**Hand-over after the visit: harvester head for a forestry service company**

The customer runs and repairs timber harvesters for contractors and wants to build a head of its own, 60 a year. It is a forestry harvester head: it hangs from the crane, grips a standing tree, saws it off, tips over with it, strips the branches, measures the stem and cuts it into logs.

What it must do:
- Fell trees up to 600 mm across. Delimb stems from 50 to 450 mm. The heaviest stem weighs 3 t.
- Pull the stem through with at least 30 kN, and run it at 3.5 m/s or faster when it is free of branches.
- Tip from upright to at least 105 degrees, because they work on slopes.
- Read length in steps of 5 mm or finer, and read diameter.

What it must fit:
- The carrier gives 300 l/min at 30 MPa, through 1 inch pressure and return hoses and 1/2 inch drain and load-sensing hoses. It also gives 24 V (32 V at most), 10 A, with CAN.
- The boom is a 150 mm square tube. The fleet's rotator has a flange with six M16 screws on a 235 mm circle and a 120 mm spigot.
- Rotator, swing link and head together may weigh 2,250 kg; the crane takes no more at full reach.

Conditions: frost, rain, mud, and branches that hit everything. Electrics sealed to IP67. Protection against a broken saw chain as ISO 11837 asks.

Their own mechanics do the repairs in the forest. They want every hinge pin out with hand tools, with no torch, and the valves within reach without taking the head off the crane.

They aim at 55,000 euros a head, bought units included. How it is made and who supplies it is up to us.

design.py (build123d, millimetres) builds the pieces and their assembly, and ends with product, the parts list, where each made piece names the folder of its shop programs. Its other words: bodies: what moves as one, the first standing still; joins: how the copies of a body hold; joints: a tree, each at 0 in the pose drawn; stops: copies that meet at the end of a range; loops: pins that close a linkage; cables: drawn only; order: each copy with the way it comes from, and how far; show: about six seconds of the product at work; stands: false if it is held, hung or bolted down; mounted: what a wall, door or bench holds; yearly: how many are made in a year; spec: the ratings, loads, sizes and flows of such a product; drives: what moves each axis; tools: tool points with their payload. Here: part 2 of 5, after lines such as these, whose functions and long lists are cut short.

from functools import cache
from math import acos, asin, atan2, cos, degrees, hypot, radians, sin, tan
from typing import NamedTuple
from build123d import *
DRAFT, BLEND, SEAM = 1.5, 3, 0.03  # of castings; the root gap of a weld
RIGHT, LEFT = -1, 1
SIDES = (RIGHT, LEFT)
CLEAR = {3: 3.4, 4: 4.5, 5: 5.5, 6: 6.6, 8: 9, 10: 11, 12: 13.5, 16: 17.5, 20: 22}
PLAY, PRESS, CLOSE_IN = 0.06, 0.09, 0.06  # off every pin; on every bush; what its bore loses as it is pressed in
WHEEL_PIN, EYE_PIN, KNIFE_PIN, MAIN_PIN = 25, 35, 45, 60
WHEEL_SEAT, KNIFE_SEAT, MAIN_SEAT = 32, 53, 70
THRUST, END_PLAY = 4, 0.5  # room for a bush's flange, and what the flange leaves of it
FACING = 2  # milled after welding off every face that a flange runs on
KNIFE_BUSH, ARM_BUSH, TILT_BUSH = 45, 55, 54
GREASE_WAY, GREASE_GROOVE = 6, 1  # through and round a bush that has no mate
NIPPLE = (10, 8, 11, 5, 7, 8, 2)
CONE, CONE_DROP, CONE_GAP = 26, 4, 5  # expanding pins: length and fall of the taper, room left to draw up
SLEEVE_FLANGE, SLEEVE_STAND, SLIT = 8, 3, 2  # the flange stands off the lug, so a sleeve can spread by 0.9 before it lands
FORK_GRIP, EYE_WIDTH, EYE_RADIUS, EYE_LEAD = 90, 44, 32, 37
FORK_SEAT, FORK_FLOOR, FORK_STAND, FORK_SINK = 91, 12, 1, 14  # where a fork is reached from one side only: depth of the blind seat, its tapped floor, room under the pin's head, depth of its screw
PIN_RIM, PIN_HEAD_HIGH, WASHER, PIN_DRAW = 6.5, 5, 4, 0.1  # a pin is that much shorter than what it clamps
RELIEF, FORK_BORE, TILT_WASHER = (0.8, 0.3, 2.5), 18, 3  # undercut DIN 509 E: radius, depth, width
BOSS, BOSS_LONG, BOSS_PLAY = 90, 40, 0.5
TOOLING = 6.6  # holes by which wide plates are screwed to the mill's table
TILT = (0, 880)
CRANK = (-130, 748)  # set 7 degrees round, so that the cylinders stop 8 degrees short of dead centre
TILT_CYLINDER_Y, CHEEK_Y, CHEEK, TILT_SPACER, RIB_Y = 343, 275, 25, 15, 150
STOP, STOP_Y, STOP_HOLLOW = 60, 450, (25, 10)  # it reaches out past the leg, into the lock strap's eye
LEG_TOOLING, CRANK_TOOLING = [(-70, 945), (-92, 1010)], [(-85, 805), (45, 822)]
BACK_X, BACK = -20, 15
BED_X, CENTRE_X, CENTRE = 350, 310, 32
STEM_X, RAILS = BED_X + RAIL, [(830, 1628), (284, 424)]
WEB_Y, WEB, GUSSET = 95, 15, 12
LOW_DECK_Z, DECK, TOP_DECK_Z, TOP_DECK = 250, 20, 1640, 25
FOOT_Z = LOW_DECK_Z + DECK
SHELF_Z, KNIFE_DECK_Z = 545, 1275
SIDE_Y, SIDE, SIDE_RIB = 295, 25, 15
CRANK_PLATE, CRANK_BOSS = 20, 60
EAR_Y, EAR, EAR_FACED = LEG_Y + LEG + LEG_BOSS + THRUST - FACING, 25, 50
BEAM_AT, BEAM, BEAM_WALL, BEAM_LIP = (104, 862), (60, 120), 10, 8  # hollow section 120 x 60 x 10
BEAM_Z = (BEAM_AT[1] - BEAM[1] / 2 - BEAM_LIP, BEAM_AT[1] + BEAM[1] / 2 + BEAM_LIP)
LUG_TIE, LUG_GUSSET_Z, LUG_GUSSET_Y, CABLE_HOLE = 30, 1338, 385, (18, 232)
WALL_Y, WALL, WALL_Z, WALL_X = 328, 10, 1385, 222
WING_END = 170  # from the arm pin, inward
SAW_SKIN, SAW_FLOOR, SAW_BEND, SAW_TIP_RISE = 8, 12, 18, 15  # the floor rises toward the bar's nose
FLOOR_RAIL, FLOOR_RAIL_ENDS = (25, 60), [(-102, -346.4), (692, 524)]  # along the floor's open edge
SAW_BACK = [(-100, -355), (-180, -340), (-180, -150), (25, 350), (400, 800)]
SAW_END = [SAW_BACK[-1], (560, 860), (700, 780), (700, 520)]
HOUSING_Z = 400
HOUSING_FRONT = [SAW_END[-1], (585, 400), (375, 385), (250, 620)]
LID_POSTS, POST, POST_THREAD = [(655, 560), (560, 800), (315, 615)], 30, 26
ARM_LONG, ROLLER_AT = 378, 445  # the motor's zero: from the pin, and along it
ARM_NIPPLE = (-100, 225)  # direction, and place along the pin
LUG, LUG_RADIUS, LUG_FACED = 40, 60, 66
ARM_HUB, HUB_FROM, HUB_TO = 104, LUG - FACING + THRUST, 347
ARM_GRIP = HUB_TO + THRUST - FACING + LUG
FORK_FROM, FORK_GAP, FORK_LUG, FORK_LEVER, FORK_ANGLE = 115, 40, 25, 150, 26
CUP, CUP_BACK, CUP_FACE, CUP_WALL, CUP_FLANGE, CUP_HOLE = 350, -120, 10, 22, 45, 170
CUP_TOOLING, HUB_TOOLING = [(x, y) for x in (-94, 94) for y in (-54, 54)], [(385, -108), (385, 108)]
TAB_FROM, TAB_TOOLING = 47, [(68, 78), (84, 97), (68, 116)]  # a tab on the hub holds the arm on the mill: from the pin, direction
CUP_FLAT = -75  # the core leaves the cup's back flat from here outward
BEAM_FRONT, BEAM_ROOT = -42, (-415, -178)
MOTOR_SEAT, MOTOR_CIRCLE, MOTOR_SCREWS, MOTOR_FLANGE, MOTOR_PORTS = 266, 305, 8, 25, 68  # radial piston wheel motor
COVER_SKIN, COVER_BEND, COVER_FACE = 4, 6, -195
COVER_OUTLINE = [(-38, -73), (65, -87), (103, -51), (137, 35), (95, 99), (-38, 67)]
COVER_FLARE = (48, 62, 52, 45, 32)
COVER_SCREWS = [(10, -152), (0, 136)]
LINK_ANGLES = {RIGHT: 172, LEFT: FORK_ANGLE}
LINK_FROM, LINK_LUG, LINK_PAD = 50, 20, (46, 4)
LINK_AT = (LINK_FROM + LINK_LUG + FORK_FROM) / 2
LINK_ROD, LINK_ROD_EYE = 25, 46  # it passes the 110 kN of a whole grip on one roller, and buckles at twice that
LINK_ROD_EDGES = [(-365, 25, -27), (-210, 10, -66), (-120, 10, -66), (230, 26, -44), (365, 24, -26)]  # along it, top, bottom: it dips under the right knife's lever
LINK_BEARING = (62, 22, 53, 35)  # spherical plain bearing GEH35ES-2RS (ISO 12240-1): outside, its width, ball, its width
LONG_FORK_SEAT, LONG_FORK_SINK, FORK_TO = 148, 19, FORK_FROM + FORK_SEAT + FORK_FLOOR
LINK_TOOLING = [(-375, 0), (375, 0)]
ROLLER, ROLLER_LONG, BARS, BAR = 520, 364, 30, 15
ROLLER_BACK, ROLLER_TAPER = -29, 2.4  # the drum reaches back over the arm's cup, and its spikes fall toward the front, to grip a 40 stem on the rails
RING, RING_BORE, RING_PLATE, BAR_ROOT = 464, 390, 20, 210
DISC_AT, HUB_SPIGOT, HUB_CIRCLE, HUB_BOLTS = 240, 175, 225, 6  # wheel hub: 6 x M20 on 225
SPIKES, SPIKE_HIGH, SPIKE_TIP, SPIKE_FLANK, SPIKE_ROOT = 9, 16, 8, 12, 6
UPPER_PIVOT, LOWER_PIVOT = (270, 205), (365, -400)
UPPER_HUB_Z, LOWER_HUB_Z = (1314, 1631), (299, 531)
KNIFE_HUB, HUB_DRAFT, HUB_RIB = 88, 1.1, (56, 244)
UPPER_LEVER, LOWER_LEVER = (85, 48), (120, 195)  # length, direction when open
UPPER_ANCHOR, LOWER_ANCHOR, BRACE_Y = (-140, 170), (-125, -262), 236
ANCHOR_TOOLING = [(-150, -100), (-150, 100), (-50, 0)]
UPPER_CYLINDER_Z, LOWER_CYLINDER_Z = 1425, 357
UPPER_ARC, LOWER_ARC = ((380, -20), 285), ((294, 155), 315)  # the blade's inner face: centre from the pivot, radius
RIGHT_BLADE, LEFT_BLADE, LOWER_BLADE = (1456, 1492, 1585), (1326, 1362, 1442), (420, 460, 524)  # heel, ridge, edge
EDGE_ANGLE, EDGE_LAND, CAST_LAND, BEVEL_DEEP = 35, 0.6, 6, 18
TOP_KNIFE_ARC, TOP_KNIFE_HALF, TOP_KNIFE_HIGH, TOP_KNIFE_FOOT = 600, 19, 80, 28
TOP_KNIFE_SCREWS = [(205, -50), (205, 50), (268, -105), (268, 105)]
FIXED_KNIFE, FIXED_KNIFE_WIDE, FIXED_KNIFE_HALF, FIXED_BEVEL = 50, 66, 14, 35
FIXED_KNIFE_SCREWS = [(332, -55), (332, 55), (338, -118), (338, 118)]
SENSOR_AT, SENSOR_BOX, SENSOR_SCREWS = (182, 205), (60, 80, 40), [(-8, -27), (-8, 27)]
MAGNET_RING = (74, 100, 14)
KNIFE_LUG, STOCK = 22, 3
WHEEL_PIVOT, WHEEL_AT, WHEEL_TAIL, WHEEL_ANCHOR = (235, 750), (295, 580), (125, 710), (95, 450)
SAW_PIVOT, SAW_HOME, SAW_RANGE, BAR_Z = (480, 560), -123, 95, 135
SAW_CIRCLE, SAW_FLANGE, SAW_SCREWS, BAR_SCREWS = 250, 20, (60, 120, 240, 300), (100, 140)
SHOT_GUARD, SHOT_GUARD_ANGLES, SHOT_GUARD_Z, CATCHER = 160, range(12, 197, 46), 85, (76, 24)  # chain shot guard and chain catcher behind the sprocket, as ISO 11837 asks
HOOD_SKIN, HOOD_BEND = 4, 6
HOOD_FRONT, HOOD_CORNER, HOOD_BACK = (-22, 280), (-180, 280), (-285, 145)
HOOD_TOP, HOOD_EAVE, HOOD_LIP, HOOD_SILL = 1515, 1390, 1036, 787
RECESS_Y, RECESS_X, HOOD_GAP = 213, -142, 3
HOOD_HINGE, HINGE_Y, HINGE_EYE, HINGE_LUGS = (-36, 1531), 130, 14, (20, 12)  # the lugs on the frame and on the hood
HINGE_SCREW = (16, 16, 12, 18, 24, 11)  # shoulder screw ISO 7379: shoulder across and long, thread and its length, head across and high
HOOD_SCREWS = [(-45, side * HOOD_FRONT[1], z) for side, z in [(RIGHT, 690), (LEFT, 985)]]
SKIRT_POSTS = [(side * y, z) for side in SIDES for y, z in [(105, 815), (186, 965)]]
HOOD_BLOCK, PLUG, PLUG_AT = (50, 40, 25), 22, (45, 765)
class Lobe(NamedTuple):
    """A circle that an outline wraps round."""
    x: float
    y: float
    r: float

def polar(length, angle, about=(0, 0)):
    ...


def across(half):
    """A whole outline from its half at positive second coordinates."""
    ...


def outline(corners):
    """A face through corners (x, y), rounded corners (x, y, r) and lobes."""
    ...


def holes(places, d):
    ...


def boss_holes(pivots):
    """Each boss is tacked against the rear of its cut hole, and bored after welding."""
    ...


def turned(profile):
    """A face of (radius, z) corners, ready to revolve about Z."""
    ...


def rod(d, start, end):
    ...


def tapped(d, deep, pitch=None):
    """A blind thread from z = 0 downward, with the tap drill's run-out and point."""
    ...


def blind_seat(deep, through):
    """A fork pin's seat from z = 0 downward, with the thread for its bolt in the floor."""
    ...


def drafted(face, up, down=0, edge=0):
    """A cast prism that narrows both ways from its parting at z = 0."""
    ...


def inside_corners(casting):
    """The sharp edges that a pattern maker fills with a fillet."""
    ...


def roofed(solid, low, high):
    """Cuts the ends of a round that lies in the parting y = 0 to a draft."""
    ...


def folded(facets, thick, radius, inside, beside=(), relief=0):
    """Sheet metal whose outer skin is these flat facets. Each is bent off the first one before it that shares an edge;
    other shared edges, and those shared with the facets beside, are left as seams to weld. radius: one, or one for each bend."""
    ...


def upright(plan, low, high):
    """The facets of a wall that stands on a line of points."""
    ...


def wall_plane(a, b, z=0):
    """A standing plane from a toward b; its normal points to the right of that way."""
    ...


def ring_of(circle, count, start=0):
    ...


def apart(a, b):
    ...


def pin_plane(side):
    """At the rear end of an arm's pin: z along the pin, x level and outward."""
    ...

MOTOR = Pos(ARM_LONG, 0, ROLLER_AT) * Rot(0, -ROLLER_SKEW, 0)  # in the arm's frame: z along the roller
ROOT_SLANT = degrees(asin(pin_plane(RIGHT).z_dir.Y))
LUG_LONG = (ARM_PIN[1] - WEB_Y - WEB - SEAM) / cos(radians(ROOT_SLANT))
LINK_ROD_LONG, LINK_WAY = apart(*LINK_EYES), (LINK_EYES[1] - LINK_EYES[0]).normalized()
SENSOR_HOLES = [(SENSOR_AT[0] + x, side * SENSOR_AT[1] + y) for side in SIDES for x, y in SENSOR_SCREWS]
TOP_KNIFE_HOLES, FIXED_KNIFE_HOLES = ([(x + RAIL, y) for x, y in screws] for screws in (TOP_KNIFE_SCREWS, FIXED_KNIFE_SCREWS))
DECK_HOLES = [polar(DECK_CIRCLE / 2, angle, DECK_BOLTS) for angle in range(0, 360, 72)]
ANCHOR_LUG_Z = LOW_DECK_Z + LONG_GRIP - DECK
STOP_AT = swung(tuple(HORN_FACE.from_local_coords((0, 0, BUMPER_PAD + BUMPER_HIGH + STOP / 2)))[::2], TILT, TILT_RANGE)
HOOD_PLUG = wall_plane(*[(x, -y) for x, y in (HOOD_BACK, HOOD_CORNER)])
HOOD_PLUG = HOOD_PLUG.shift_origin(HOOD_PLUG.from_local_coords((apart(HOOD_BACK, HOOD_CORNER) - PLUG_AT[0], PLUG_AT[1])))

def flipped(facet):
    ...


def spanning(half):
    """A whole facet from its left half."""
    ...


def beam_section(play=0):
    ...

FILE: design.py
def make_top_web():
    """Ties the top of the spine to the back plate"""
    with BuildPart() as web:
        extrude(outline([(BACK_X + BACK, 1410), (225, 1410, 30), (225, KNIFE_DECK_Z + DECK), (CENTRE_X, KNIFE_DECK_Z + DECK), (CENTRE_X, TOP_DECK_Z), (BACK_X + BACK, TOP_DECK_Z)]), DECK)
    return web.part


def make_top_deck():
    with BuildPart() as deck:
        with BuildSketch():
            add(outline(across([(BACK_X, WALL_Y + WALL), (WALL_X + 5, WALL_Y + WALL, 15), Lobe(*UPPER_PIVOT, 68), (BED_X - 16, 60)])))
            boss_holes((UPPER_PIVOT[0], side * UPPER_PIVOT[1]) for side in SIDES)
            holes(TOP_KNIFE_HOLES, 20)
            holes(SENSOR_HOLES, CLEAR[8])
            holes(DECK_HOLES, 8)
            holes([(195, side * 290) for side in SIDES], 36)
        extrude(amount=TOP_DECK)
    return deck.part


def make_knife_deck():
    with BuildPart() as deck:
        with BuildSketch():
            add(outline(across([(CENTRE_X, 135), Lobe(*UPPER_PIVOT, 62)])))
            boss_holes((UPPER_PIVOT[0], side * UPPER_PIVOT[1]) for side in SIDES)
        extrude(amount=DECK)
    return deck.part


def make_side_wall():
    with BuildPart() as wall:
        extrude(outline([(BACK_X, WALL_Z), (110, WALL_Z, 15), (125, WALL_Z + 70, 15), (WALL_X, WALL_Z + 70, 10), (WALL_X, TOP_DECK_Z), (BACK_X, TOP_DECK_Z)]), WALL)
    return wall.part


def make_knife_guard():
    with BuildPart() as guard:
        with BuildSketch():
            add(outline([(BACK_X + 10, 1468), (55, 1468, 10), (85, 1450, 10), (WALL_X - 12, 1458, 8), (WALL_X - 12, 1522, 8), (325, 1530, 8), (325, 1628, 8), (WALL_X + 15, 1628, 30),
                         (180, 1645, 30), (BACK_X + 10, 1645)]))
            with Locations((280, 1568)):
                SlotOverall(38, 26, mode=Mode.SUBTRACT)
        extrude(amount=GUSSET)
    return guard.part


def make_anchor_plate():
    """Holds the rear eyes of the upper knives' cylinders"""
    x, y = UPPER_ANCHOR
    with BuildPart() as plate:
        with BuildSketch():
            add(outline(across([(BACK_X, 105), (x + 38, 105, 12), Lobe(x, y, 35)])))
            holes([(x, -y), (x, y)], EYE_PIN)
            holes(ANCHOR_TOOLING, TOOLING)
        extrude(amount=DECK)
    return plate.part


def lug_blank(long, half, radius):
    with BuildPart() as lug:
        with BuildSketch():
            add(outline(across([(-long, half), Lobe(0, 0, radius)])))
            holes([(0, 0)], MAIN_PIN)
        extrude(amount=LUG)
    return lug.part


def rear_lug_blank():
    return lug_blank(LUG_LONG + FACING, LUG_RADIUS + 4, LUG_RADIUS + 4)


def front_lug_blank():
    return lug_blank(WING_END - SEAM, LUG_RADIUS, LUG_RADIUS - 4)


def lug_facing():
    return Solid.make_box(2 * LUG_FACED, 2 * LUG_FACED, FACING, Plane((-LUG_FACED, -LUG_FACED, LUG - FACING)))


def make_rear_lug():
    """Its root is milled aslant and lies flat on the web."""
    with BuildPart() as lug:
        add(rear_lug_blank())
        split(bisect_by=Plane.YZ.rotated((0, ROOT_SLANT, 0)).offset(-LUG_LONG * cos(radians(ROOT_SLANT))))
        add(lug_facing(), mode=Mode.SUBTRACT)
    return lug.part


def make_front_lug():
    with BuildPart() as lug:
        add(front_lug_blank())
        add(lug_facing(), mode=Mode.SUBTRACT)
    return lug.part


def make_lug_tie():
    """Between the webs it takes the rear lugs' push and bending from one to the other"""
    with BuildPart() as tie:
        with BuildSketch():
            Rectangle(2 * (WEB_Y - SEAM), 2 * LUG_RADIUS + 8)
        extrude(amount=LUG_TIE)
    return tie.part


def make_lug_gusset():
    """Braces a rear lug against the back plate and the web"""
    def on_lug(y):
        pin = pin_plane(LEFT)
        return (pin.origin.X - (pin.z_dir.Y * (y - pin.origin.Y) + pin.z_dir.Z * (LUG_GUSSET_Z - pin.origin.Z) + SEAM) / pin.z_dir.X, y)

    root, tip = WEB_Y + WEB + SEAM, on_lug(LUG_GUSSET_Y)
    with BuildPart() as gusset:
        with BuildSketch():
            add(outline([(BACK_X + BACK, root), on_lug(root), tip, (tip[0] - 12, tip[1]), (BACK_X + BACK, 272)]))
            holes([CABLE_HOLE], 20)
        extrude(amount=GUSSET)
    return gusset.part


def make_ear_beam():
    """A closed section, since the tilt pins twist it."""
    with BuildPart() as beam:
        with BuildSketch():
            add(beam_section())
            add(beam_section(-2 * BEAM_WALL), mode=Mode.SUBTRACT)
        extrude(amount=EAR_Y, both=True)
    return beam.part


def tilt_ear_blank():
    front = BEAM_AT[0] + BEAM[0] / 2 + BEAM_LIP / 2
    with BuildPart() as ear:
        with BuildSketch():
            add(outline([(front, BEAM_Z[0], 8), (front, BEAM_Z[1], 8), (-25, BEAM_Z[1] + 9, 25), (-68, TILT[1], 45), (10, BEAM_Z[0], 30)]))
            holes([TILT], MAIN_PIN)
        extrude(amount=EAR)
    return ear.part


def make_tilt_ear(side):
    """It caps the beam's end, and is faced toward the leg."""
    with BuildPart() as ear:
        add(tilt_ear_blank())
        with Locations((TILT[0] + EAR_FACED, TILT[1], 0 if side == RIGHT else EAR)):
            Box(3 * EAR_FACED, 2 * BEAM[1], 2 * FACING, align=(Align.MAX, Align.CENTER, Align.CENTER), mode=Mode.SUBTRACT)
    return ear.part


def make_crank_plate():
    with BuildPart() as crank:
        with BuildSketch():
            add(outline([(BEAM_AT[0], BEAM_Z[0]), (BEAM_AT[0], BEAM_Z[1]), Lobe(*TILT, 56), (-100, 825, 150), Lobe(*CRANK, 44), (20, 785, 200)]))
            add(beam_section(2 * SEAM), mode=Mode.SUBTRACT)
            holes([TILT], MAIN_PIN)
            holes([CRANK], EYE_PIN)
            holes(CRANK_TOOLING, TOOLING)
        extrude(amount=CRANK_PLATE)
    return crank.part


def make_side_plate():
    seat = BEAM_AT[0] + BEAM[0] / 2 - 2 * BEAM_WALL
    with BuildPart() as plate:
        with BuildSketch():
            add(outline([(BEAM_AT[0], BEAM_AT[1]), (BEAM_AT[0], BEAM_Z[1]), Lobe(*TILT, 50), (-100, 825, 150), Lobe(*CRANK, 44), (BACK_X - 4, 735, 25), (BACK_X - 4, 570, 25), Lobe(*STOP_AT, 42),
                         (290, 480, 15), (290, 580, 10), (175, 625, 110), (seat + BEAM_WALL, BEAM_Z[0]), (seat + BEAM_WALL, BEAM_AT[1])]))
            add(beam_section(2 * SEAM), mode=Mode.SUBTRACT)
            add(outline([(18, 715, 14), (18, 580, 14), (112, 580, 14)]), mode=Mode.SUBTRACT)
            holes([TILT], 16)
            holes([CRANK], EYE_PIN)
        extrude(amount=SIDE)
    return plate.part


def make_crank_boss():
    """Behind the side plate, it is the floor of the fork pin's seat"""
    with BuildPart() as boss:
        with BuildSketch():
            Circle(CRANK_BOSS / 2)
            Circle(10 / 2, mode=Mode.SUBTRACT)
        extrude(amount=FORK_FLOOR)
    return boss.part


def make_side_rib():
    with BuildPart() as rib:
        extrude(outline([(42, 728, 8), (80, 760, 8), (200, 565, 25), (145, 520, 25)]), SIDE_RIB)
    return rib.part


def make_tilt_stop():
    long = STOP_Y - SIDE_Y - SIDE
    with BuildPart() as stop:
        Cylinder(STOP / 2, long, align=(Align.CENTER, Align.CENTER, Align.MIN))
        chamfer(stop.edges().filter_by(GeomType.CIRCLE), 3)
        with Locations((0, 0, long)):
            Hole(STOP_HOLLOW[0] / 2, STOP_HOLLOW[1])
    return stop.part


def make_knife_shelf():
    with BuildPart() as shelf:
        with BuildSketch():
            add(outline([(BACK_X + BACK, -WEB_Y - WEB), (CENTRE_X, -WEB_Y - WEB), (CENTRE_X, -145), (BED_X - 5, -175, 20), (BED_X + 10, -300, 200), Lobe(*LOWER_PIVOT, 64), (292, -SIDE_Y - SIDE - 15), (292, -SIDE_Y),
                         (BACK_X + BACK, -SIDE_Y)]))
            boss_holes([LOWER_PIVOT])
            holes([(120, -205)], 110)
        extrude(amount=DECK)
    return shelf.part


def make_left_shelf():
    with BuildPart() as shelf:
        with BuildSketch():
            add(outline([(BACK_X + BACK, WEB_Y + WEB), (CENTRE_X, WEB_Y + WEB), (285, SIDE_Y), (BACK_X + BACK, SIDE_Y)]))
            holes([(120, 205)], 110)
        extrude(amount=GUSSET)
    return shelf.part


LOW_WALL = [(BACK_X + BACK + 3, -190), (CENTRE_X, -285)]
SAW_WEB = [(42, SIDE_Y + SIDE + SEAM), (268, 570)]


def make_low_wall():
    with BuildPart() as wall:
        with BuildSketch():
            Rectangle(apart(*LOW_WALL), SHELF_Z - FOOT_Z, align=Align.MIN)
            holes([(along, LOWER_CYLINDER_Z - FOOT_Z + 8) for along in (55, 220)], 56)
        extrude(amount=WALL)
    return wall.part


def make_saw_web():
    long = apart(*SAW_WEB)
    with BuildPart() as web:
        extrude(outline([(0, 0), (long, 0), (long, HOUSING_Z - FOOT_Z), (75, 190, 200), (20, 440), (0, 440)]), GUSSET)
    return web.part


def make_anchor_lug():
    with BuildPart() as lug:
        with BuildSketch():
            add(outline([(BACK_X, -110), (BACK_X, -215), (-70, -262, 40), Lobe(*LOWER_ANCHOR, 38), (-130, -180, 30)]))
            holes([LOWER_ANCHOR], EYE_PIN)
        extrude(amount=DECK)
    return lug.part


def make_lug_brace():
    foot = ANCHOR_LUG_Z + DECK
    with BuildPart() as brace:
        extrude(outline([(-96, foot), (BACK_X, foot), (BACK_X, foot + 70), (BACK_X - 8, foot + 70), (-96, foot + 8)]), GUSSET)
    return brace.part


def saw_place(z=0):
    return Pos(*SAW_PIVOT, z) * Rot(0, 0, SAW_HOME)


def saw_screws():
    return [polar(SAW_CIRCLE / 2, SAW_HOME + angle, SAW_PIVOT) for angle in SAW_SCREWS]


def make_low_deck():
    """The roof of the saw box, on which the frame stands."""
    with BuildPart() as deck:
        with BuildSketch():
            add(outline([(-188, -348, 15), (-208, -110, 60), (-208, 15, 30), (-35, 240, 200), (18, 355, 60), (395, 807, 40), (560, 868, 40), (708, 784, 30), (708, 516, 20), (596, 396, 40),
                         (460, 290, 300), (STEM_X - 2, 90, 300), (STEM_X - 2, -90, 300), (STEM_X + 20, -300, 200), Lobe(*LOWER_PIVOT, 72), (-100, -365, 300)]))
            boss_holes([LOWER_PIVOT])
            holes([LOWER_ANCHOR], EYE_PIN)
            holes(saw_screws(), 16)
            holes(FIXED_KNIFE_HOLES, CLEAR[12])
            add(saw_place() * outline([Lobe(0, 0, 102), Lobe(135, 0, 34)]), mode=Mode.SUBTRACT)
            holes([(160, 215)], 130)
        extrude(amount=DECK)
    return deck.part


def chip_holes(wall, places):
    """Openings through one flat of the saw box: place along it, z of the middle, width, height, corner."""
    with BuildPart() as cuts:
        with BuildSketch(wall_plane(*wall)):
            for along, z, wide, high, corner in places:
                with Locations((along, z)):
                    RectangleRounded(wide, high, corner)
        extrude(amount=SAW_SKIN + 1, both=True)
    return cuts.part


def saw_rise(y):
    return max(0, SAW_BACK[2][1] - y) * tan(radians(SAW_TIP_RISE)) + 0.5 * (y <= SAW_BACK[2][1])


def make_saw_box_back():
    facets = [[(x, y, z + saw_rise(y) * (z < LOW_DECK_Z)) for x, y, z in facet] for facet in upright(SAW_BACK, SAW_FLOOR, LOW_DECK_Z)]
    with BuildPart() as wall:
        add(folded(facets, SAW_SKIN, SAW_BEND, (300, 200, 100), upright(SAW_END[:2], SAW_FLOOR, LOW_DECK_Z)))  # closed, against pieces of a broken chain
    return wall.part


def make_saw_box_end():
    with BuildPart() as wall:
        add(folded(upright(SAW_END, SAW_FLOOR, LOW_DECK_Z), SAW_SKIN, SAW_BEND, (300, 200, 100), upright(SAW_BACK[-2:], SAW_FLOOR, LOW_DECK_Z)))
        add(chip_holes(SAW_END[2:4], [(260, BAR_Z, 80, 100, 30)]), mode=Mode.SUBTRACT)  # room beside the bar when it is right out
    return wall.part


def make_saw_box_floor():
    with BuildPart() as floor:
        knee = [(95, SAW_BACK[2][1], 0), (-185, SAW_BACK[2][1], 0)]
        flat = [(x, y, 0) for x, y in [(21, 353), (397, 805), (560, 866), (705, 783), (705, 520)]]
        add(folded([knee + flat, knee + [(x, y, saw_rise(y) - 0.5) for x, y in [(-185, -345), (-95, -360), (-45, -320)]]], SAW_FLOOR, SAW_BEND, (0, 0, 200)))
        with BuildSketch():
            add(saw_place() * outline([Lobe(0, 0, 70), Lobe(135, 0, 40)]))
            with Locations((40, 90), (165, 330), (-20, -60), (190, 170), (310, 270), (275, 475)):  # the chips fall through
                Circle(60)
        extrude(amount=SAW_FLOOR, mode=Mode.SUBTRACT)
    return floor.part


def make_floor_rail():
    """Stands on the floor from wall to wall, under the bar's way, and takes the head's weight on a stump."""
    (_, nose), (_, end) = FLOOR_RAIL_ENDS
    long, top = apart(*FLOOR_RAIL_ENDS), SAW_FLOOR + FLOOR_RAIL[1]
    knee = long * (SAW_BACK[2][1] + 2 - nose) / (end - nose)
    with BuildPart() as rail:
        extrude(outline([(0, SAW_FLOOR + saw_rise(nose)), (knee, SAW_FLOOR, 100), (long, SAW_FLOOR), (long, top), (knee, top, 100), (0, top + 28)]), FLOOR_RAIL[0])
    return rail.part


def make_shot_guard():
    """Hangs from the roof round the sprocket, across the way that a broken chain would fly."""
    with BuildPart() as guard:
        add(folded(upright([polar(SHOT_GUARD, angle, SAW_PIVOT) for angle in SHOT_GUARD_ANGLES], SHOT_GUARD_Z, LOW_DECK_Z), SAW_SKIN, SAW_BEND, (*SAW_PIVOT, BAR_Z)))
    return guard.part


def housing_walls():
    return [upright(plan, FOOT_Z, HOUSING_Z - SAW_SKIN) for plan in ([HOUSING_FRONT[-1], *SAW_END], HOUSING_FRONT)]


def make_saw_housing_back():
    back, front = housing_walls()
    with BuildPart() as wall:
        add(folded(back, SAW_SKIN, SAW_BEND, (*SAW_PIVOT, 300), [front[0], front[-1]]))
    return wall.part


def make_saw_housing_front():
    back, front = housing_walls()
    with BuildPart() as wall:
        add(folded(front, SAW_SKIN, SAW_BEND, (*SAW_PIVOT, 300), [back[0], back[-1]]))
        add(chip_holes(HOUSING_FRONT[2:], [(95, 334, 140, 86, 25)]), mode=Mode.SUBTRACT)
    return wall.part


def make_saw_lid():
    with BuildPart() as lid:
        with BuildSketch():
            add(outline([(*corner, 26) for corner in SAW_END + HOUSING_FRONT[1:]]))
            holes(LID_POSTS, CLEAR[12])
        extrude(amount=SAW_SKIN)
    return lid.part


def make_lid_post():
    high = HOUSING_Z - SAW_SKIN - FOOT_Z
    with BuildPart() as post:
        Cylinder(POST / 2, high, align=(Align.CENTER, Align.CENTER, Align.MIN))
        chamfer(post.edges().filter_by(GeomType.CIRCLE), 1)
        with Locations((0, 0, high)):
            add(tapped(12, POST_THREAD), mode=Mode.SUBTRACT)
    return post.part


def make_knife_boss():
    """Its top faces the knife."""
    with BuildPart() as boss:
        Cylinder(BOSS / 2, BOSS_LONG, align=(Align.CENTER, Align.CENTER, Align.MIN))
        chamfer(boss.edges().filter_by(GeomType.CIRCLE).sort_by(Axis.Z)[0], 2)
        Hole(KNIFE_PIN / 2, BOSS_LONG)
    return boss.part


def make_hood_block():
    """The hood swings in beside it with a little play, which its bolt draws shut."""
    with BuildPart() as block:
        with BuildSketch():
            Rectangle(*HOOD_BLOCK[:2])
            Circle(12 / 2, mode=Mode.SUBTRACT)
        extrude(amount=HOOD_BLOCK[2])
    return block.part


def make_hinge_lug():
    x, z = HOOD_HINGE
    with BuildPart() as lug:
        with BuildSketch():
            add(outline([(BACK_X, z - HINGE_EYE), (BACK_X, z + 2 * HINGE_EYE), Lobe(x, z, HINGE_EYE)]))
            holes([HOOD_HINGE], HINGE_SCREW[2])
        extrude(amount=HINGE_LUGS[0])
    return lug.part


# ---------------------------------------------------------------- hood

def hood_skin():
    """The facets of the hood's outer skin, by piece. The skirt stays on the frame when the hood swings off it, and runs in to the saw box, which lies askew."""
    def at(point, z, side=1):
        return (point[0], side * point[1], z)

    run = Vector(HOOD_CORNER) - Vector(HOOD_BACK)
    ridge = (-185, 135)
    hip = (ridge[0] + run.X * (HOOD_CORNER[1] - ridge[1]) / run.Y, HOOD_CORNER[1])
    jamb = (HOOD_BACK[0] + run.X * (RECESS_Y - HOOD_BACK[1]) / run.Y, RECESS_Y)
    hem, waist = FOOT_Z + 3, 470
    skin = {}
    for side in SIDES:
        gap = HOOD_GAP * (3 if side == RIGHT else 1)
        low = gap + (waist if side == RIGHT else HOOD_SILL)
        foot = [at(HOOD_FRONT, 585, side), (-105, side * HOOD_FRONT[1], waist + 30), (-150, side * HOOD_FRONT[1], low + 3)] if side == RIGHT else [at(HOOD_FRONT, low)]
        sill = [at(HOOD_BACK, HOOD_SILL + gap, side)] if side == RIGHT else []
        skin[side] = [[at(HOOD_CORNER, low, side), at(HOOD_CORNER, HOOD_EAVE, side), at(HOOD_BACK, HOOD_EAVE, side), at(HOOD_BACK, HOOD_LIP, side), at(jamb, HOOD_LIP, side), at(jamb, HOOD_SILL + gap, side), *sill],
                      [at(HOOD_CORNER, low, side), at(HOOD_CORNER, HOOD_EAVE, side), at(hip, HOOD_TOP, side), at(HOOD_FRONT, HOOD_TOP, side), *foot],
                      [at(HOOD_CORNER, HOOD_EAVE, side), at(HOOD_BACK, HOOD_EAVE, side), at(ridge, HOOD_TOP, side), at(hip, HOOD_TOP, side)]]
    skin["back"] = [spanning([at(HOOD_BACK, HOOD_LIP), at(HOOD_BACK, HOOD_EAVE)]), spanning([at(HOOD_BACK, HOOD_EAVE), at(ridge, HOOD_TOP)]),
                    spanning([at(ridge, HOOD_TOP), at(hip, HOOD_TOP), at(HOOD_FRONT, HOOD_TOP)]),
                    spanning([at(HOOD_BACK, HOOD_LIP), (HOOD_BACK[0] - 20, HOOD_BACK[1] - 12, HOOD_LIP - 40), (HOOD_BACK[0] - 35, 70, HOOD_LIP - 70)])]
    sill, knee, heel, tail = Vector(at(HOOD_BACK, HOOD_SILL, RIGHT)), Vector(at(HOOD_CORNER, waist, RIGHT)), Vector(-200, -110, hem), Vector(-200, 10, hem)
    slant = (knee - sill).cross(heel - sill)
    toe, far = heel + Vector(95 * slant.Y / slant.X, -95, 0), tail + run * 1.62
    skin["skirt"] = [[sill, at(HOOD_BACK, HOOD_SILL), tail, heel], [sill, knee, toe, heel], [at(HOOD_BACK, HOOD_SILL), at(jamb, HOOD_SILL), at(HOOD_CORNER, HOOD_SILL), far, tail],
                     [at(HOOD_CORNER, HOOD_SILL), at(HOOD_FRONT, HOOD_SILL), far]]
    return skin


def hood_piece(name, relief=0):
    skin = hood_skin()
    return folded(skin.pop(name), HOOD_SKIN, HOOD_BEND, (0, 0, 1000), [facet for piece in skin.values() for facet in piece], relief)


def make_hood_side(side):
    with BuildPart() as sheet:
        add(hood_piece(side))
        for x, y, z in HOOD_SCREWS:
            add(rod(CLEAR[12], (x, 0, z), (x, 2 * y, z)), mode=Mode.SUBTRACT)
        if side == RIGHT:
            add(rod(PLUG, *(HOOD_PLUG.from_local_coords((0, 0, z)) for z in (1, -HOOD_SKIN - 1))), mode=Mode.SUBTRACT)
    return sheet.part


def make_hood_back():
    with BuildPart() as sheet:
        add(hood_piece("back", relief=1))
    return sheet.part


def make_hood_skirt():
    with BuildPart() as sheet:
        add(hood_piece("skirt"))
    return sheet.part


def make_hood_recess():
    """The niche in which the hoses enter. It carries the skirt, and the open side of the hood's window closes round it."""
    low, high, front, jamb = HOOD_SILL - HOOD_SKIN, HOOD_LIP - 50, -225.5, -222
    floor = [(RECESS_X, RECESS_Y, low), (front, RECESS_Y, low), (HOOD_BACK[0] + 6.3, HOOD_BACK[1] - 1.5, low),
             (HOOD_BACK[0] + 6.3, HOOD_GAP + 3 - HOOD_BACK[1], low), (jamb, -RECESS_Y, low), (RECESS_X, -RECESS_Y, low)]
    cheek = [(RECESS_X, RECESS_Y, low), (RECESS_X, RECESS_Y, high), (jamb, RECESS_Y, high + 25)]
    with BuildPart() as sheet:
        add(folded([spanning([(RECESS_X, RECESS_Y, low), (RECESS_X, RECESS_Y, high)]), floor, [*cheek, floor[1]], [*flipped(cheek), floor[-2]]], HOOD_SKIN, HOOD_BEND, (-200, 0, 900)))
        for y, z in SKIRT_POSTS:
            add(rod(CLEAR[12], (RECESS_X, y, z), (RECESS_X - HOOD_SKIN, y, z)), mode=Mode.SUBTRACT)
    return sheet.part


def make_hood_lug():
    x, z = HOOD_HINGE
    with BuildPart() as lug:
        with BuildSketch():
            add(outline([(x - 45, HOOD_TOP), (x + 11, HOOD_TOP), Lobe(x, z, HINGE_EYE)]))
            holes([HOOD_HINGE], HINGE_SCREW[0])
        extrude(amount=HINGE_LUGS[1])
    return lug.part


def make_hinge_screw():
    """z = 0 is its shoulder."""
    shank, long, d, screwed, head, high = HINGE_SCREW
    with BuildPart() as screw:
        revolve(turned([(0, -screwed), (d / 2, -screwed), (d / 2, 0), ((shank - PLAY) / 2, 0), ((shank - PLAY) / 2, long), (head / 2, long), (head / 2, long + high), (0, long + high)]), Axis.Z)
        extrude(Pos(0, 0, long + high / 2) * outline(ring_of(8 / cos(radians(30)), 6)), high, mode=Mode.SUBTRACT)
    return screw.part


def make_hood_handle():
    x = HOOD_BACK[0] - HOOD_SKIN
    with BuildPart() as grip:
        add(folded([spanning([(x, 60, 1250), (x, 66, 1215)]), spanning([(x, 66, 1215), (x - 26, 78, 1145)])], HOOD_SKIN, HOOD_BEND, (0, 0, 1200)))
    return grip.part


# ---------------------------------------------------------------- pins and bushes

def make_bush(bore, seat, long, flange, drilled=False):
    """Pressed in up to its flange, which is the thrust washer; z = 0 is the face that it stands on."""
    r, out, high = (bore + CLOSE_IN) / 2, (seat + PRESS) / 2, THRUST - END_PLAY
    with BuildPart() as bush:
        revolve(turned([(r, -long + 0.5), (r + 0.5, -long), (out - 0.6, -long), (out, -long + 1.5), (out, 0), (flange / 2, 0), (flange / 2, high - 0.5), (flange / 2 - 0.5, high),
                        (r + 0.8, high), (r, high - 0.8)]), Axis.Z)
        if drilled:
            with Locations((0, 0, -long / 2)):
                Cylinder(r + GREASE_GROOVE, GREASE_WAY, mode=Mode.SUBTRACT)
            add(rod(GREASE_WAY - 1, (0, 0, -long / 2), (seat, 0, -long / 2)), mode=Mode.SUBTRACT)
    return bush.part


def make_expanding_pin(d, grip, screw=16, through=False):
    """Its tapered ends spread the sleeves in the lugs; z = 0 is the outer face of one lug. A tilt pin has one taper and a bolt right through."""
    r, end = (d - PLAY) / 2, CONE_GAP - SLEEVE_STAND
    tip = [(r - CONE_DROP, -end), (r, -end - CONE)]
    far = [(r, 1 - grip), (r - 1, -grip)] if through else [(x, -grip - z) for x, z in tip[::-1]]
    with BuildPart() as pin:
        revolve(turned([(0, -end), *tip, *far, (0, far[-1][1])]), Axis.Z)
        if through:
            Hole(CLEAR[screw] / 2, grip)
        else:
            with Locations(Pos(0, 0, -end), Pos(0, 0, end - grip) * Rot(180, 0, 0)):
                add(tapped(screw, 28), mode=Mode.SUBTRACT)
    return pin.part


def make_pin_sleeve(d):
    r, end, top = (d - PLAY) / 2, CONE_GAP - SLEEVE_STAND, SLEEVE_STAND + SLEEVE_FLANGE
    short = CONE * 3 / 4
    with BuildPart() as sleeve:
        revolve(turned([(CLEAR[16] / 2, top), (d / 2 + 7.5, top), (d / 2 + 9, top - 1.5), (d / 2 + 9, SLEEVE_STAND), (d / 2, SLEEVE_STAND), (d / 2, -end - short),
                        (r - CONE_DROP * (1 - short / CONE), -end - short), (r - CONE_DROP * (1 + CONE_GAP / CONE), SLEEVE_STAND), (CLEAR[16] / 2, SLEEVE_STAND)]), Axis.Z)
        with Locations((0, 0, -end)):
            Box(SLIT, 2 * d, CONE, align=(Align.CENTER, Align.CENTER, Align.MAX), mode=Mode.SUBTRACT)
    return sleeve.part


def headed_pin(d, long):
    """The section of a pin under z = 0, with a relief for the grinding wheel next to its head."""
    r, head, high, (nose, deep, wide) = (d - PLAY) / 2, d / 2 + PIN_RIM, PIN_HEAD_HIGH, RELIEF
    return turned([(0, high), (head - 1.5, high), (head, high - 1.5), (head, 0), (r - deep, 0, nose), (r - deep, deep / tan(radians(15)) - wide), (r, -wide), (r, 2 - long), (r - 1, -long), (0, -long)])


def make_eye_pin(d, grip):
    with BuildPart() as pin:
        revolve(headed_pin(d, grip - PIN_DRAW), Axis.Z)
        with Locations(Pos(0, 0, PIN_DRAW - grip) * Rot(180, 0, 0)):
            add(tapped(10, 18), mode=Mode.SUBTRACT)
    return pin.part


def make_fork_pin(seat, sink):
    """A sunk screw draws it onto the floor of its seat."""
    with BuildPart() as pin:
        revolve(headed_pin(EYE_PIN, seat + FORK_STAND), Axis.Z)
        with Locations((0, 0, PIN_HEAD_HIGH)):
            CounterBoreHole(CLEAR[10] / 2, FORK_BORE / 2, PIN_HEAD_HIGH + sink, 2 * seat)
    return pin.part


def make_tilt_spacer():
    """Welded inside the leg, it keeps the tilt cylinder over its crank"""
    with BuildPart() as spacer:
        with BuildSketch():
            Circle(EYE_RADIUS)
            Circle(EYE_PIN / 2 + 0.3, mode=Mode.SUBTRACT)
        extrude(amount=TILT_SPACER)
    return spacer.part


def make_pin_washer():
    with BuildPart() as washer:
        with BuildSketch():
            Circle(EYE_PIN / 2 + PIN_RIM)
            Circle(CLEAR[10] / 2, mode=Mode.SUBTRACT)
        extrude(amount=WASHER)
    return washer.part

# ---------------------------------------------------------------- roller arms

def beam_back(u):
    """The rear face of an arm's beam on its middle line, in the motor's frame."""
    return CUP_BACK - 8 + (u - CUP_FLAT) * (BEAM_ROOT[1] - CUP_BACK + 8) / (BEAM_ROOT[0] - CUP_FLAT)


def arm_beam(wall=0):
    """The beam from the hub to the motor cup; with a wall, the room inside it."""
    root, back, tip = BEAM_ROOT[0] + 4 * wall, CUP_BACK - 8 + 1.4 * wall, CUP / 2 + 9
    side = [(root, beam_back(root) + 1.2 * wall), (CUP_FLAT, back, 100), (tip, back), (tip, BEAM_FRONT - wall), (root, BEAM_FRONT - wall)]
    plan = [(BEAM_ROOT[0] - 9, 38 - wall), (-330, 72 - wall, 400), (-215, 132 - wall, 300), Lobe(0, 0, CUP / 2 - 1.2 * wall)]
    with BuildPart() as beam:
        add(Plane.XZ * drafted(outline(side), CUP / 2 + 5, CUP / 2 + 5))
        extrude(Pos(0, 0, -300) * outline(across(plan)), 300, mode=Mode.INTERSECT)
        rim = [e for e in beam.edges() if abs(e.center().Y) > 1 and abs((e % 0.5).Z) < 0.3 and e.center().X > root + 5 and abs((e @ 0).X - (e @ 1).X) > 1]
        fillet([e for e in rim if wall or e.center().Z < CUP_BACK + 10], 6 if wall else 11)
    return beam.part


def arm_cores():
    """The sand inside the right arm: through the hub, and through the cup and beam."""
    half, recess = MAIN_SEAT / 2, CUP / 2 - CUP_WALL
    hub = turned([(0, HUB_FROM - 6), (half - 4, HUB_FROM - 6), (half - 4, HUB_FROM + ARM_BUSH + 3), (half + 3, HUB_FROM + ARM_BUSH + 12), (half + 3, HUB_TO - ARM_BUSH - 12),
                  (half - 4, HUB_TO - ARM_BUSH - 3), (half - 4, HUB_TO + 6), (0, HUB_TO + 6)])
    cup = turned([(0, CUP_BACK - 35), (CUP_HOLE / 2, CUP_BACK - 35), (CUP_HOLE / 2, CUP_BACK + 20, 5), (recess, CUP_BACK + 20, 8), (recess, CUP_FACE - CUP_FLANGE, 8),
                  (MOTOR_SEAT / 2 - STOCK, CUP_FACE - CUP_FLANGE), (MOTOR_SEAT / 2 - STOCK, CUP_FACE + 10), (0, CUP_FACE + 10)])
    with BuildPart() as room:
        revolve(cup, Axis.Z)
        add(Solid.make_box(CUP / 2 + 15 - CUP_FLAT, CUP + 30, 45, Plane((CUP_FLAT, -CUP / 2 - 15, CUP_BACK - 45))))
        add(arm_beam(20))
        add(rod(56, (-265, 0, -80), (-265, 0, 20)))
    return [Solid.revolve(hub, 360, Axis.Z), MOTOR * room.part]


@cache
def arm_casting(side):
    """An arm before its cores are taken out, parted at y = 0 and drawn as for the right side."""
    eye, link, root = polar(FORK_LEVER, FORK_ANGLE), polar(FORK_LEVER, LINK_ANGLES[side]), Lobe(0, 0, ARM_HUB / 2 - 6)
    lugs = [(eye, 36, FORK_FROM, FORK_LUG), (eye, 36, FORK_FROM + FORK_LUG + FORK_GAP, FORK_TO - FORK_FROM - FORK_LUG - FORK_GAP), (link, 33, LINK_FROM, LINK_LUG)]
    with BuildPart() as arm:
        add(roofed(rod(ARM_HUB, (0, 0, 0), (0, 0, 400)), HUB_FROM - STOCK - 1, HUB_TO + STOCK + 1))
        add(MOTOR * arm_beam())
        add(MOTOR * roofed(rod(CUP, (0, 0, -90), (0, 0, 40)), -120, CUP_FACE + 2 * STOCK))
        for tip, radius, z, thick in lugs + [(link, 33, FORK_FROM, FORK_LUG)] * (side == RIGHT):
            extrude(Pos(0, 0, z) * outline([root, Lobe(*tip, radius)]), thick)
        for z in (LINK_FROM + LINK_LUG, FORK_FROM - LINK_PAD[1]):
            add(rod(LINK_PAD[0], (*link, z), (*link, z + LINK_PAD[1])))
        extrude(Pos(0, 0, TAB_FROM) * outline([root, *(Lobe(*polar(*place), 12) for place in TAB_TOOLING)]), LINK_LUG)
    return arm.part


def make_roller_arm(side):
    with BuildPart() as arm:
        add(arm_casting(side))
        add(arm_cores(), mode=Mode.SUBTRACT)
        for low, high in [(HUB_FROM - 20, HUB_FROM), (HUB_TO, HUB_TO + 20)]:
            add(rod(ARM_HUB + 1, (0, 0, low), (0, 0, high)), mode=Mode.SUBTRACT)
        add(rod(MAIN_SEAT, (0, 0, 0), (0, 0, ARM_GRIP)), mode=Mode.SUBTRACT)
        start, seat = (FORK_FROM, FORK_SEAT) if side == RIGHT else (LINK_FROM, LONG_FORK_SEAT)
        add(Pos(*polar(FORK_LEVER, FORK_ANGLE), start) * Rot(180, 0, 0) * blind_seat(seat, FORK_TO - start), mode=Mode.SUBTRACT)
        if side == RIGHT:
            with Locations((*polar(FORK_LEVER, LINK_ANGLES[side]), LINK_AT)):
                Hole(EYE_PIN / 2, FORK_GRIP)
        add(rod(NIPPLE[0], (0, 0, ARM_NIPPLE[1]), (*polar(ARM_HUB / 2 + 1, ARM_NIPPLE[0]), ARM_NIPPLE[1])), mode=Mode.SUBTRACT)
        with Locations(*HUB_TOOLING, *(polar(*place) for place in TAB_TOOLING)):
            Hole(TOOLING / 2, ROLLER_AT)
        with Locations(MOTOR):
            for x, y in CUP_TOOLING:
                add(rod(TOOLING, (x, y, CUP_BACK - 15), (x, y, 0)), mode=Mode.SUBTRACT)
            add(rod(CUP + 2, (0, 0, CUP_FACE), (0, 0, CUP_FACE + 20)), mode=Mode.SUBTRACT)
            add(rod(MOTOR_SEAT, (0, 0, CUP_FACE - CUP_FLANGE - 1), (0, 0, CUP_FACE)), mode=Mode.SUBTRACT)
            for x, y in ring_of(MOTOR_CIRCLE, MOTOR_SCREWS, 22.5):
                add(Pos(x, y, CUP_FACE) * tapped(16, 28), mode=Mode.SUBTRACT)
            for x, y in COVER_SCREWS:
                add(Pos(x, y, CUP_BACK) * Rot(180, 0, 0) * tapped(8, 12), mode=Mode.SUBTRACT)
        if side == LEFT:
            mirror(about=Plane.XZ, mode=Mode.REPLACE)
    return arm.part


def make_hose_cover(side):
    """Welded on the back of the arm; drawn in the motor's frame."""
    def on_beam(u, v):
        return Vector(u, v, beam_back(u) + abs(v) * tan(radians(DRAFT)) - 1.8)

    top, bottom = (Vector(COVER_OUTLINE[k][0] - 2, COVER_OUTLINE[k][1], COVER_FACE) for k in (0, -1))
    run, flare = Vector(-218, 38, -85), Vector(0, -49, 36)
    mouth = [top + run, Vector(top.X + run.X, 48, top.Z + run.Z)]
    rim = [top + run * a + flare * b for a, b in [(0, 1), (1.15, 2.35), (1.55, 2.3), (1.66, 1.3), (1.3, 0.6)]]
    down = (mouth[1] - bottom).cross(Vector(0, 0.45, 1))
    hem = []
    for u in (mouth[1].X + 25, CUP_FLAT - 5):
        v = bottom.Y
        for _ in range(5):
            v -= down.dot(on_beam(u, v) - bottom) / down.Y
        hem.append(on_beam(u, v))
    facets = [[top, bottom, *mouth[::-1]], [top, *rim, mouth[0]], [bottom, mouth[1], *hem, bottom + Vector(0, 0.45, 1) * 66], [rim[0], rim[1], rim[1] + Vector(0, 0, 52.2), rim[0] + Vector(0, 0, 38.9)]]
    with BuildPart() as cover:
        add(folded(facets, COVER_SKIN, COVER_BEND, (-150, 0, -100)))
        if side == LEFT:
            mirror(about=Plane.XZ, mode=Mode.REPLACE)
    return cover.part


def make_motor_cover(side):
    """Five petals bent off a flat back and welded at their corners; two feet take the screws."""
    face = [Vector(*p, COVER_FACE) for p in COVER_OUTLINE]
    foot_z = CUP_BACK - COVER_SKIN
    lines = []
    for a, b, flare in zip(face, face[1:], COVER_FLARE):
        way = (b - a).normalized()
        out = Vector(way.Y, -way.X)
        lines.append((a + out * flare + Vector(0, 0, foot_z - COVER_FACE), way, out))
    ends = [p + way * ((face[0].X - p.X) / way.X) for p, way, _ in (lines[0], lines[-1])]
    rim = [ends[0], *(p + way * ((q - p).dot(out) / way.dot(out)) for (p, way, _), (q, _, out) in zip(lines, lines[1:])), ends[1]]
    petals = [[face[k], face[k + 1], rim[k + 1], rim[k]] for k in range(len(lines))]
    feet = []
    for k, screw in zip((0, -1), COVER_SCREWS):
        start, way, out = lines[k]
        middle = start + way * (Vector(*screw, foot_z) - start).dot(way)
        root = [middle + way * 22, middle - way * 22]
        relief = (face[k - (k < 0)] - start).normalized() * 11
        petals[k][3:3] = [root[0] + way * 5, root[0] + way * 5 + relief, root[0] + relief, *root, root[1] + relief, root[1] - way * 5 + relief, root[1] - way * 5]
        feet.append([*root, root[1] + out * 38 + way * 6, root[0] + out * 38 - way * 6])
    with BuildPart() as cover:
        add(folded([face, *petals, *feet], COVER_SKIN, COVER_BEND, (30, 0, -100), relief=2.5))
        for x, y in COVER_SCREWS:
            add(rod(CLEAR[8], (x, y, foot_z - 1), (x, y, CUP_BACK + 1)), mode=Mode.SUBTRACT)
        if side == LEFT:
            mirror(about=Plane.XZ, mode=Mode.REPLACE)
    return cover.part


def make_link_rod():
    half = LINK_ROD_LONG / 2
    top, bottom = ([(edge[0], edge[k], 50) for edge in LINK_ROD_EDGES] for k in (1, 2))
    with BuildPart() as link:
        with BuildSketch():
            add(outline([Lobe(-half, 0, LINK_ROD_EYE), *bottom, Lobe(half, 0, LINK_ROD_EYE), *top[::-1]]))
            holes([(-half, 0), (half, 0)], LINK_BEARING[0])
            holes(LINK_TOOLING, TOOLING)
        extrude(amount=LINK_ROD)
        for end in SIDES:
            add(rod(NIPPLE[0], (end * half, 0, LINK_ROD / 2), (end * (half + LINK_ROD_EYE + 1), 0, LINK_ROD / 2)), mode=Mode.SUBTRACT)
    return link.part


def make_link_race():
    outside, wide, ball, _ = LINK_BEARING
    with BuildPart() as race:
        Cylinder((outside + 0.03) / 2, wide)
        Sphere(ball / 2 + 0.03, mode=Mode.SUBTRACT)
    return race.part


def make_link_ball():
    _, _, d, wide = LINK_BEARING
    with BuildPart() as ball:
        Sphere(d / 2)
        Box(d, d, wide, mode=Mode.INTERSECT)
        Hole(EYE_PIN / 2, d)
    return ball.part


# ---------------------------------------------------------------- feed rollers

def make_motor_case():
    seat = MOTOR_SEAT / 2 - 0.1
    face = CUP_FACE + MOTOR_FLANGE
    with BuildPart() as case:
        revolve(turned([(0, -152), (MOTOR_PORTS, -152, 8), (MOTOR_PORTS, -94), (127, -94, 10), (127, -32), (seat, -28), (seat, CUP_FACE), (168, CUP_FACE), (168, face), (122, face), (122, 115), (96, 150),
                        (96, DISC_AT - 31), (50, DISC_AT - 31), (50, 20), (0, 20)]), Axis.Z)
        with PolarLocations(MOTOR_CIRCLE / 2, MOTOR_SCREWS, 22.5):
            Hole(CLEAR[16] / 2, face + 1)
    return case.part


def make_motor_hub():
    with BuildPart() as hub:
        revolve(turned([(0, 20.1), (49.95, 20.1), (49.95, DISC_AT - 30.9), (135, DISC_AT - 30.9), (135, DISC_AT), (HUB_SPIGOT / 2 - 0.05, DISC_AT), (HUB_SPIGOT / 2 - 0.05, DISC_AT + 26),
                        (HUB_SPIGOT / 2 - 2, DISC_AT + 28), (0, DISC_AT + 28)]), Axis.Z)
        with PolarLocations(HUB_CIRCLE / 2, HUB_BOLTS):
            Hole(20 / 2, DISC_AT + 1)
    return hub.part


def slotted_disc():
    """Each bar stands in a slot."""
    with BuildSketch() as disc:
        Circle(RING / 2)
        with PolarLocations(BAR_ROOT, BARS):
            Rectangle(RING, BAR + 0.4, align=(Align.MIN, Align.CENTER), mode=Mode.SUBTRACT)
    return disc.face()


def make_roller_ring():
    blank = slotted_disc()
    with BuildPart() as ring:
        with BuildSketch():
            add(blank)
            Circle(RING_BORE / 2, mode=Mode.SUBTRACT)
        extrude(amount=RING_PLATE)
    return ring.part


def make_roller_disc():
    blank = slotted_disc()
    with BuildPart() as disc:
        with BuildSketch():
            add(blank)
            Circle(HUB_SPIGOT / 2, mode=Mode.SUBTRACT)
            holes(ring_of(HUB_CIRCLE, HUB_BOLTS), CLEAR[20])
            with PolarLocations(166, HUB_BOLTS, 30):
                SlotOverall(105, 44, rotation=90, mode=Mode.SUBTRACT)
        extrude(amount=RING_PLATE)
    return disc.part


def make_spike_bar():
    step = (ROLLER_LONG - SPIKE_TIP) / (SPIKES - 1)
    spikes = [(k * step + x, drop) for k in range(SPIKES) for x, drop in [(-SPIKE_FLANK, SPIKE_HIGH), (0, 0), (SPIKE_TIP, 0), (SPIKE_TIP + SPIKE_FLANK, SPIKE_HIGH)]][1:-1]
    with BuildPart() as bar:
        extrude(outline([(0, BAR_ROOT), *((x, ROLLER / 2 - drop - x * tan(radians(ROLLER_TAPER)), *[SPIKE_ROOT] * bool(drop)) for x, drop in spikes), (ROLLER_LONG, BAR_ROOT)]), BAR)
    return bar.part


# ---------------------------------------------------------------- knives

class Knife(NamedTuple):
    """Heights count from the ridge of the blade, which is the parting."""
    hub: tuple
    heel: float
    edge: float
    fork: float
    lever: tuple
    arc: tuple
    rows: list  # along the blade: angle, thickness, share of the depth below the ridge and of the height above it
    ground: tuple  # the angles between which the edge is ground
    upper: bool


def knife_of(hub, blade, fork, upper):
    heel, ridge, edge = blade
    rows = ([(-180, 58, 1, 1), (-160, 62, 1, 1), (-140, 60, 1, 1), (-120, 54, 0.92, 1), (-100, 48, 0.8, 1), (-80, 42, 0.62, 1), (-62, 35, 0.45, 0.96), (-47, 28, 0.32, 0.8), (-35, 20, 0.25, 0.48)] if upper else
            [(-152, 46, 1, 1), (-137, 46, 1, 1), (-121, 44, 1, 1), (-105, 42, 1, 1), (-89, 39, 1, 1), (-73, 36, 0.95, 1), (-58, 32, 0.75, 0.95), (-45, 27, 0.48, 0.76), (-33, 20, 0.28, 0.42)])
    return Knife((hub[0] - ridge, hub[1] - ridge), heel - ridge, edge - ridge, fork - ridge, UPPER_LEVER if upper else LOWER_LEVER, UPPER_ARC if upper else LOWER_ARC, rows,
                 (-181, -28) if upper else (-139, -27), upper)


KNIVES = {"right": knife_of(UPPER_HUB_Z, RIGHT_BLADE, UPPER_CYLINDER_Z, True), "left": knife_of(UPPER_HUB_Z, LEFT_BLADE, UPPER_CYLINDER_Z, True),
          "lower": knife_of(LOWER_HUB_Z, LOWER_BLADE, LOWER_CYLINDER_Z, False)}


def radial(centre, radius, angle):
    """A standing plane on a blade's inner face: x outward, y up."""
    return wall_plane(polar(radius, angle, centre), polar(radius + 1, angle, centre))


def blade_section(thick, low, high):
    slope = tan(radians(DRAFT))
    foot, ridge, crest = Vector(0.62 * thick, low), Vector(thick, 0), Vector(high * slope + CAST_LAND, high)
    flank = Vector(crest.X + (thick - crest.X) * 0.42, high * 0.5)
    return Wire([*Wire.make_polygon([crest, (high * slope, high), (0, 0), (-low * slope, low), foot], close=False).edges(),
                 Edge.make_spline([foot, ridge], [(1, 0.35), (0.06, 1)]), Edge.make_spline([ridge, flank, crest], [(-0.06, 1), (-0.2, 1)])])


def bevel_foot(edge):
    """How far behind the inner face the ground bevel lies, BEVEL_DEEP under the edge."""
    return edge * tan(radians(DRAFT)) + EDGE_LAND + BEVEL_DEEP * tan(radians(EDGE_ANGLE))


def bevel(centre, radius, edge, angles):
    """What the wheel takes off the back of an edge at that height."""
    foot, rise = bevel_foot(edge), BEVEL_DEEP + 5
    wedge = outline([(foot, edge - BEVEL_DEEP), (foot, edge + 5), (foot - rise * tan(radians(EDGE_ANGLE)), edge + 5)])
    return Solid.revolve(radial(centre, radius, angles[0]) * wedge, angles[1] - angles[0], Axis((*centre, 0), (0, 0, 1)))


def fork_outline(knife):
    return outline([Lobe(0, 0, KNIFE_HUB / 2 - 6), Lobe(*polar(*knife.lever), 30)])


def hub_core(knife):
    low, high = knife.hub
    r = KNIFE_SEAT / 2
    return Solid.revolve(turned([(0, low - 45), (r - 4.5, low - 45), (r - 3, low), (r - 3, low + KNIFE_BUSH + 3), (r + 1.5, low + KNIFE_BUSH + 10), (r + 1.5, high - KNIFE_BUSH - 10),
                                 (r - 3, high - KNIFE_BUSH - 3), (r - 3, high), (r - 4.5, high + 55), (0, high + 55)]), 360, Axis.Z)


@cache
def knife_casting(name):
    """As for the right side, open, before the hub's core is taken out."""
    knife = KNIVES[name]
    r, (low, high) = KNIFE_HUB / 2, knife.hub
    taper = tan(radians(HUB_DRAFT))
    with BuildPart() as casting:
        revolve(turned([(0, low - STOCK), (r + (low - STOCK) * taper, low - STOCK), (r, 0), (r - (high + STOCK) * taper, high + STOCK), (0, high + STOCK)]), Axis.Z)
        add(Solid.make_loft([radial(*knife.arc, angle) * blade_section(thick, knife.heel * below, knife.edge * above) for angle, thick, below, above in knife.rows]))
        if knife.upper:
            centre, radius = knife.arc
            inner = [(*polar(radius + 16, angle, centre), 12) for angle in (-128, -152)]
            add(drafted(outline([Lobe(0, 0, r - 7), (-12, -130, 150), (-30, -215, 12), (55, -222, 200), (*polar(radius + 44, -122, centre), 8), *inner, (78, -20, 12)]), 14, -knife.heel - 3, 7))
            add(drafted(outline([Lobe(0, 0, r - 10), (62, -78, 14), (88, -62, 10), (88, -8, 10)]), knife.edge * 0.7, 12, 6))
            add(drafted(outline([Lobe(0, 0, 22), Lobe(*polar(*HUB_RIB), 13)]), high - MAGNET_RING[2] - 3, -low - 2))
        for z in (-FORK_GRIP / 2, FORK_GRIP / 2 - KNIFE_LUG):
            extrude(Pos(0, 0, knife.fork + z) * fork_outline(knife), KNIFE_LUG)
    return casting.part


def make_knife(name):
    knife = KNIVES[name]
    low, high = knife.hub
    with BuildPart() as part:
        add(knife_casting(name))
        add(hub_core(knife), mode=Mode.SUBTRACT)
        for z in (low - 10, high):
            add(rod(KNIFE_HUB + 4, (0, 0, z), (0, 0, z + 10)), mode=Mode.SUBTRACT)
        add(rod(KNIFE_SEAT, (0, 0, low), (0, 0, high)), mode=Mode.SUBTRACT)
        if knife.upper:
            revolve(turned([(MAGNET_RING[0] / 2, high - MAGNET_RING[2]), (KNIFE_HUB / 2 + 2, high - MAGNET_RING[2]), (KNIFE_HUB / 2 + 2, high), (MAGNET_RING[0] / 2, high)]), Axis.Z, mode=Mode.SUBTRACT)
        with Locations((*polar(*knife.lever), knife.fork)):
            Hole(EYE_PIN / 2, FORK_GRIP / 2 + 1)
        with Locations((*polar(*knife.lever), knife.fork + FORK_GRIP / 2)):
            CounterSinkHole(EYE_PIN / 2, EYE_LEAD / 2, 2, 90)
        add(rod(NIPPLE[0], *nipple_line(knife)), mode=Mode.SUBTRACT)
        add(bevel(*knife.arc, knife.edge, knife.ground), mode=Mode.SUBTRACT)
        if name == "left":
            mirror(about=Plane.XZ, mode=Mode.REPLACE)
    return part.part


def nipple_line(knife):
    """The grease way, from outside into the room between the bushes."""
    angle, z = (205, (knife.hub[0] + knife.hub[1]) / 2 + 45)
    return (*polar(KNIFE_HUB / 2 + 2, angle), z), (*polar(KNIFE_SEAT / 2 - 4, angle), z)


TOP_KNIFE_CENTRE = (BED_X + TOP_KNIFE_ARC, 0)


def top_knife_casting():
    slope, span = tan(radians(DRAFT)), TOP_KNIFE_HALF + 3
    crest = TOP_KNIFE_HIGH * slope
    section = outline([(-STOCK * slope, -STOCK), (44, -STOCK), (43, 12, 10), (25, TOP_KNIFE_FOOT + 6, 20), (crest + CAST_LAND, TOP_KNIFE_HIGH), (crest, TOP_KNIFE_HIGH)])
    half = TOP_KNIFE_ARC * sin(radians(TOP_KNIFE_HALF))
    with BuildPart() as casting:
        add(Solid.revolve(radial(TOP_KNIFE_CENTRE, TOP_KNIFE_ARC, 180 - span) * section, 2 * span, Axis((*TOP_KNIFE_CENTRE, 0), (0, 0, 1))))
        add(Pos(0, 0, -STOCK) * drafted(outline(across([(250, half - 40), (420, half + 15)])), 100), mode=Mode.INTERSECT)
        add(Pos(0, 0, -STOCK) * drafted(outline(across([(172, 70, 25), (262, 140, 25), (BED_X - 8, 140, 10), (BED_X - 22, 0)])), TOP_KNIFE_FOOT + STOCK, edge=5))
        fillet(inside_corners(casting.part), BLEND)
    return casting.part


def make_top_knife():
    with BuildPart() as knife:
        add(top_knife_casting())
        split(bisect_by=Plane.XY)
        with Locations(*TOP_KNIFE_SCREWS):
            Hole(CLEAR[20] / 2, TOP_KNIFE_FOOT + 1)
        add(bevel(TOP_KNIFE_CENTRE, TOP_KNIFE_ARC, TOP_KNIFE_HIGH, (177 - TOP_KNIFE_HALF, 183 + TOP_KNIFE_HALF)), mode=Mode.SUBTRACT)
    return knife.part


def fixed_knife_blank():
    with BuildPart() as blank:
        with BuildSketch():
            with BuildLine():
                for radius in (TOP_KNIFE_ARC, TOP_KNIFE_ARC + FIXED_KNIFE_WIDE):
                    CenterArc(TOP_KNIFE_CENTRE, radius, 180 - FIXED_KNIFE_HALF, 2 * FIXED_KNIFE_HALF)
                for angle in (180 - FIXED_KNIFE_HALF, 180 + FIXED_KNIFE_HALF):
                    Line(*(polar(radius, angle, TOP_KNIFE_CENTRE) for radius in (TOP_KNIFE_ARC, TOP_KNIFE_ARC + FIXED_KNIFE_WIDE)))
            make_face()
        extrude(amount=FIXED_KNIFE)
    return blank.part


def make_fixed_knife():
    """Hangs under the saw box's roof, edge down, and delimbs while the stem runs back."""
    with BuildPart() as knife:
        add(fixed_knife_blank())
        with Locations(*FIXED_KNIFE_SCREWS):
            add(Rot(180, 0, 0) * tapped(12, 19), mode=Mode.SUBTRACT)
        back = FIXED_KNIFE_WIDE + 4
        wedge = outline([(EDGE_LAND, FIXED_KNIFE), (back, FIXED_KNIFE), (back, FIXED_KNIFE - (back - EDGE_LAND) * tan(radians(FIXED_BEVEL)))])
        add(Solid.revolve(radial(TOP_KNIFE_CENTRE, TOP_KNIFE_ARC, 160) * wedge, 40, Axis((*TOP_KNIFE_CENTRE, 0), (0, 0, 1))), mode=Mode.SUBTRACT)
    return knife.part


def make_magnet_ring():
    with BuildPart() as ring:
        Cylinder(MAGNET_RING[1] / 2, MAGNET_RING[2] - 0.5, align=(Align.CENTER, Align.CENTER, Align.MIN))
        Hole(MAGNET_RING[0] / 2 + 0.05)
    return ring.part


def make_sensor_housing():
    long, wide, high = SENSOR_BOX
    with BuildPart() as housing:
        Box(long, wide, high, align=(Align.CENTER, Align.CENTER, Align.MAX))
        add(rod(18, (-long, 0, -high / 2), (long, 0, -high / 2)), mode=Mode.SUBTRACT)
        with Locations(*SENSOR_SCREWS):
            add(tapped(8, 16), mode=Mode.SUBTRACT)
    return housing.part


def make_diameter_sensor():
    with BuildPart() as sensor:
        revolve(turned([(0, -SENSOR_BOX[0] - 6), (9, -SENSOR_BOX[0] - 6), (9, 0), (6, 0), (6, 18), (0, 18)]), Axis.Z)
        extrude(outline(ring_of(27.7, 6)), 5)
    return sensor.part


# ---------------------------------------------------------------- measuring wheel

def from_pivot(point):
    return (point[0] - WHEEL_PIVOT[0], point[1] - WHEEL_PIVOT[1])


WHEEL_HUB = WEB_Y - THRUST
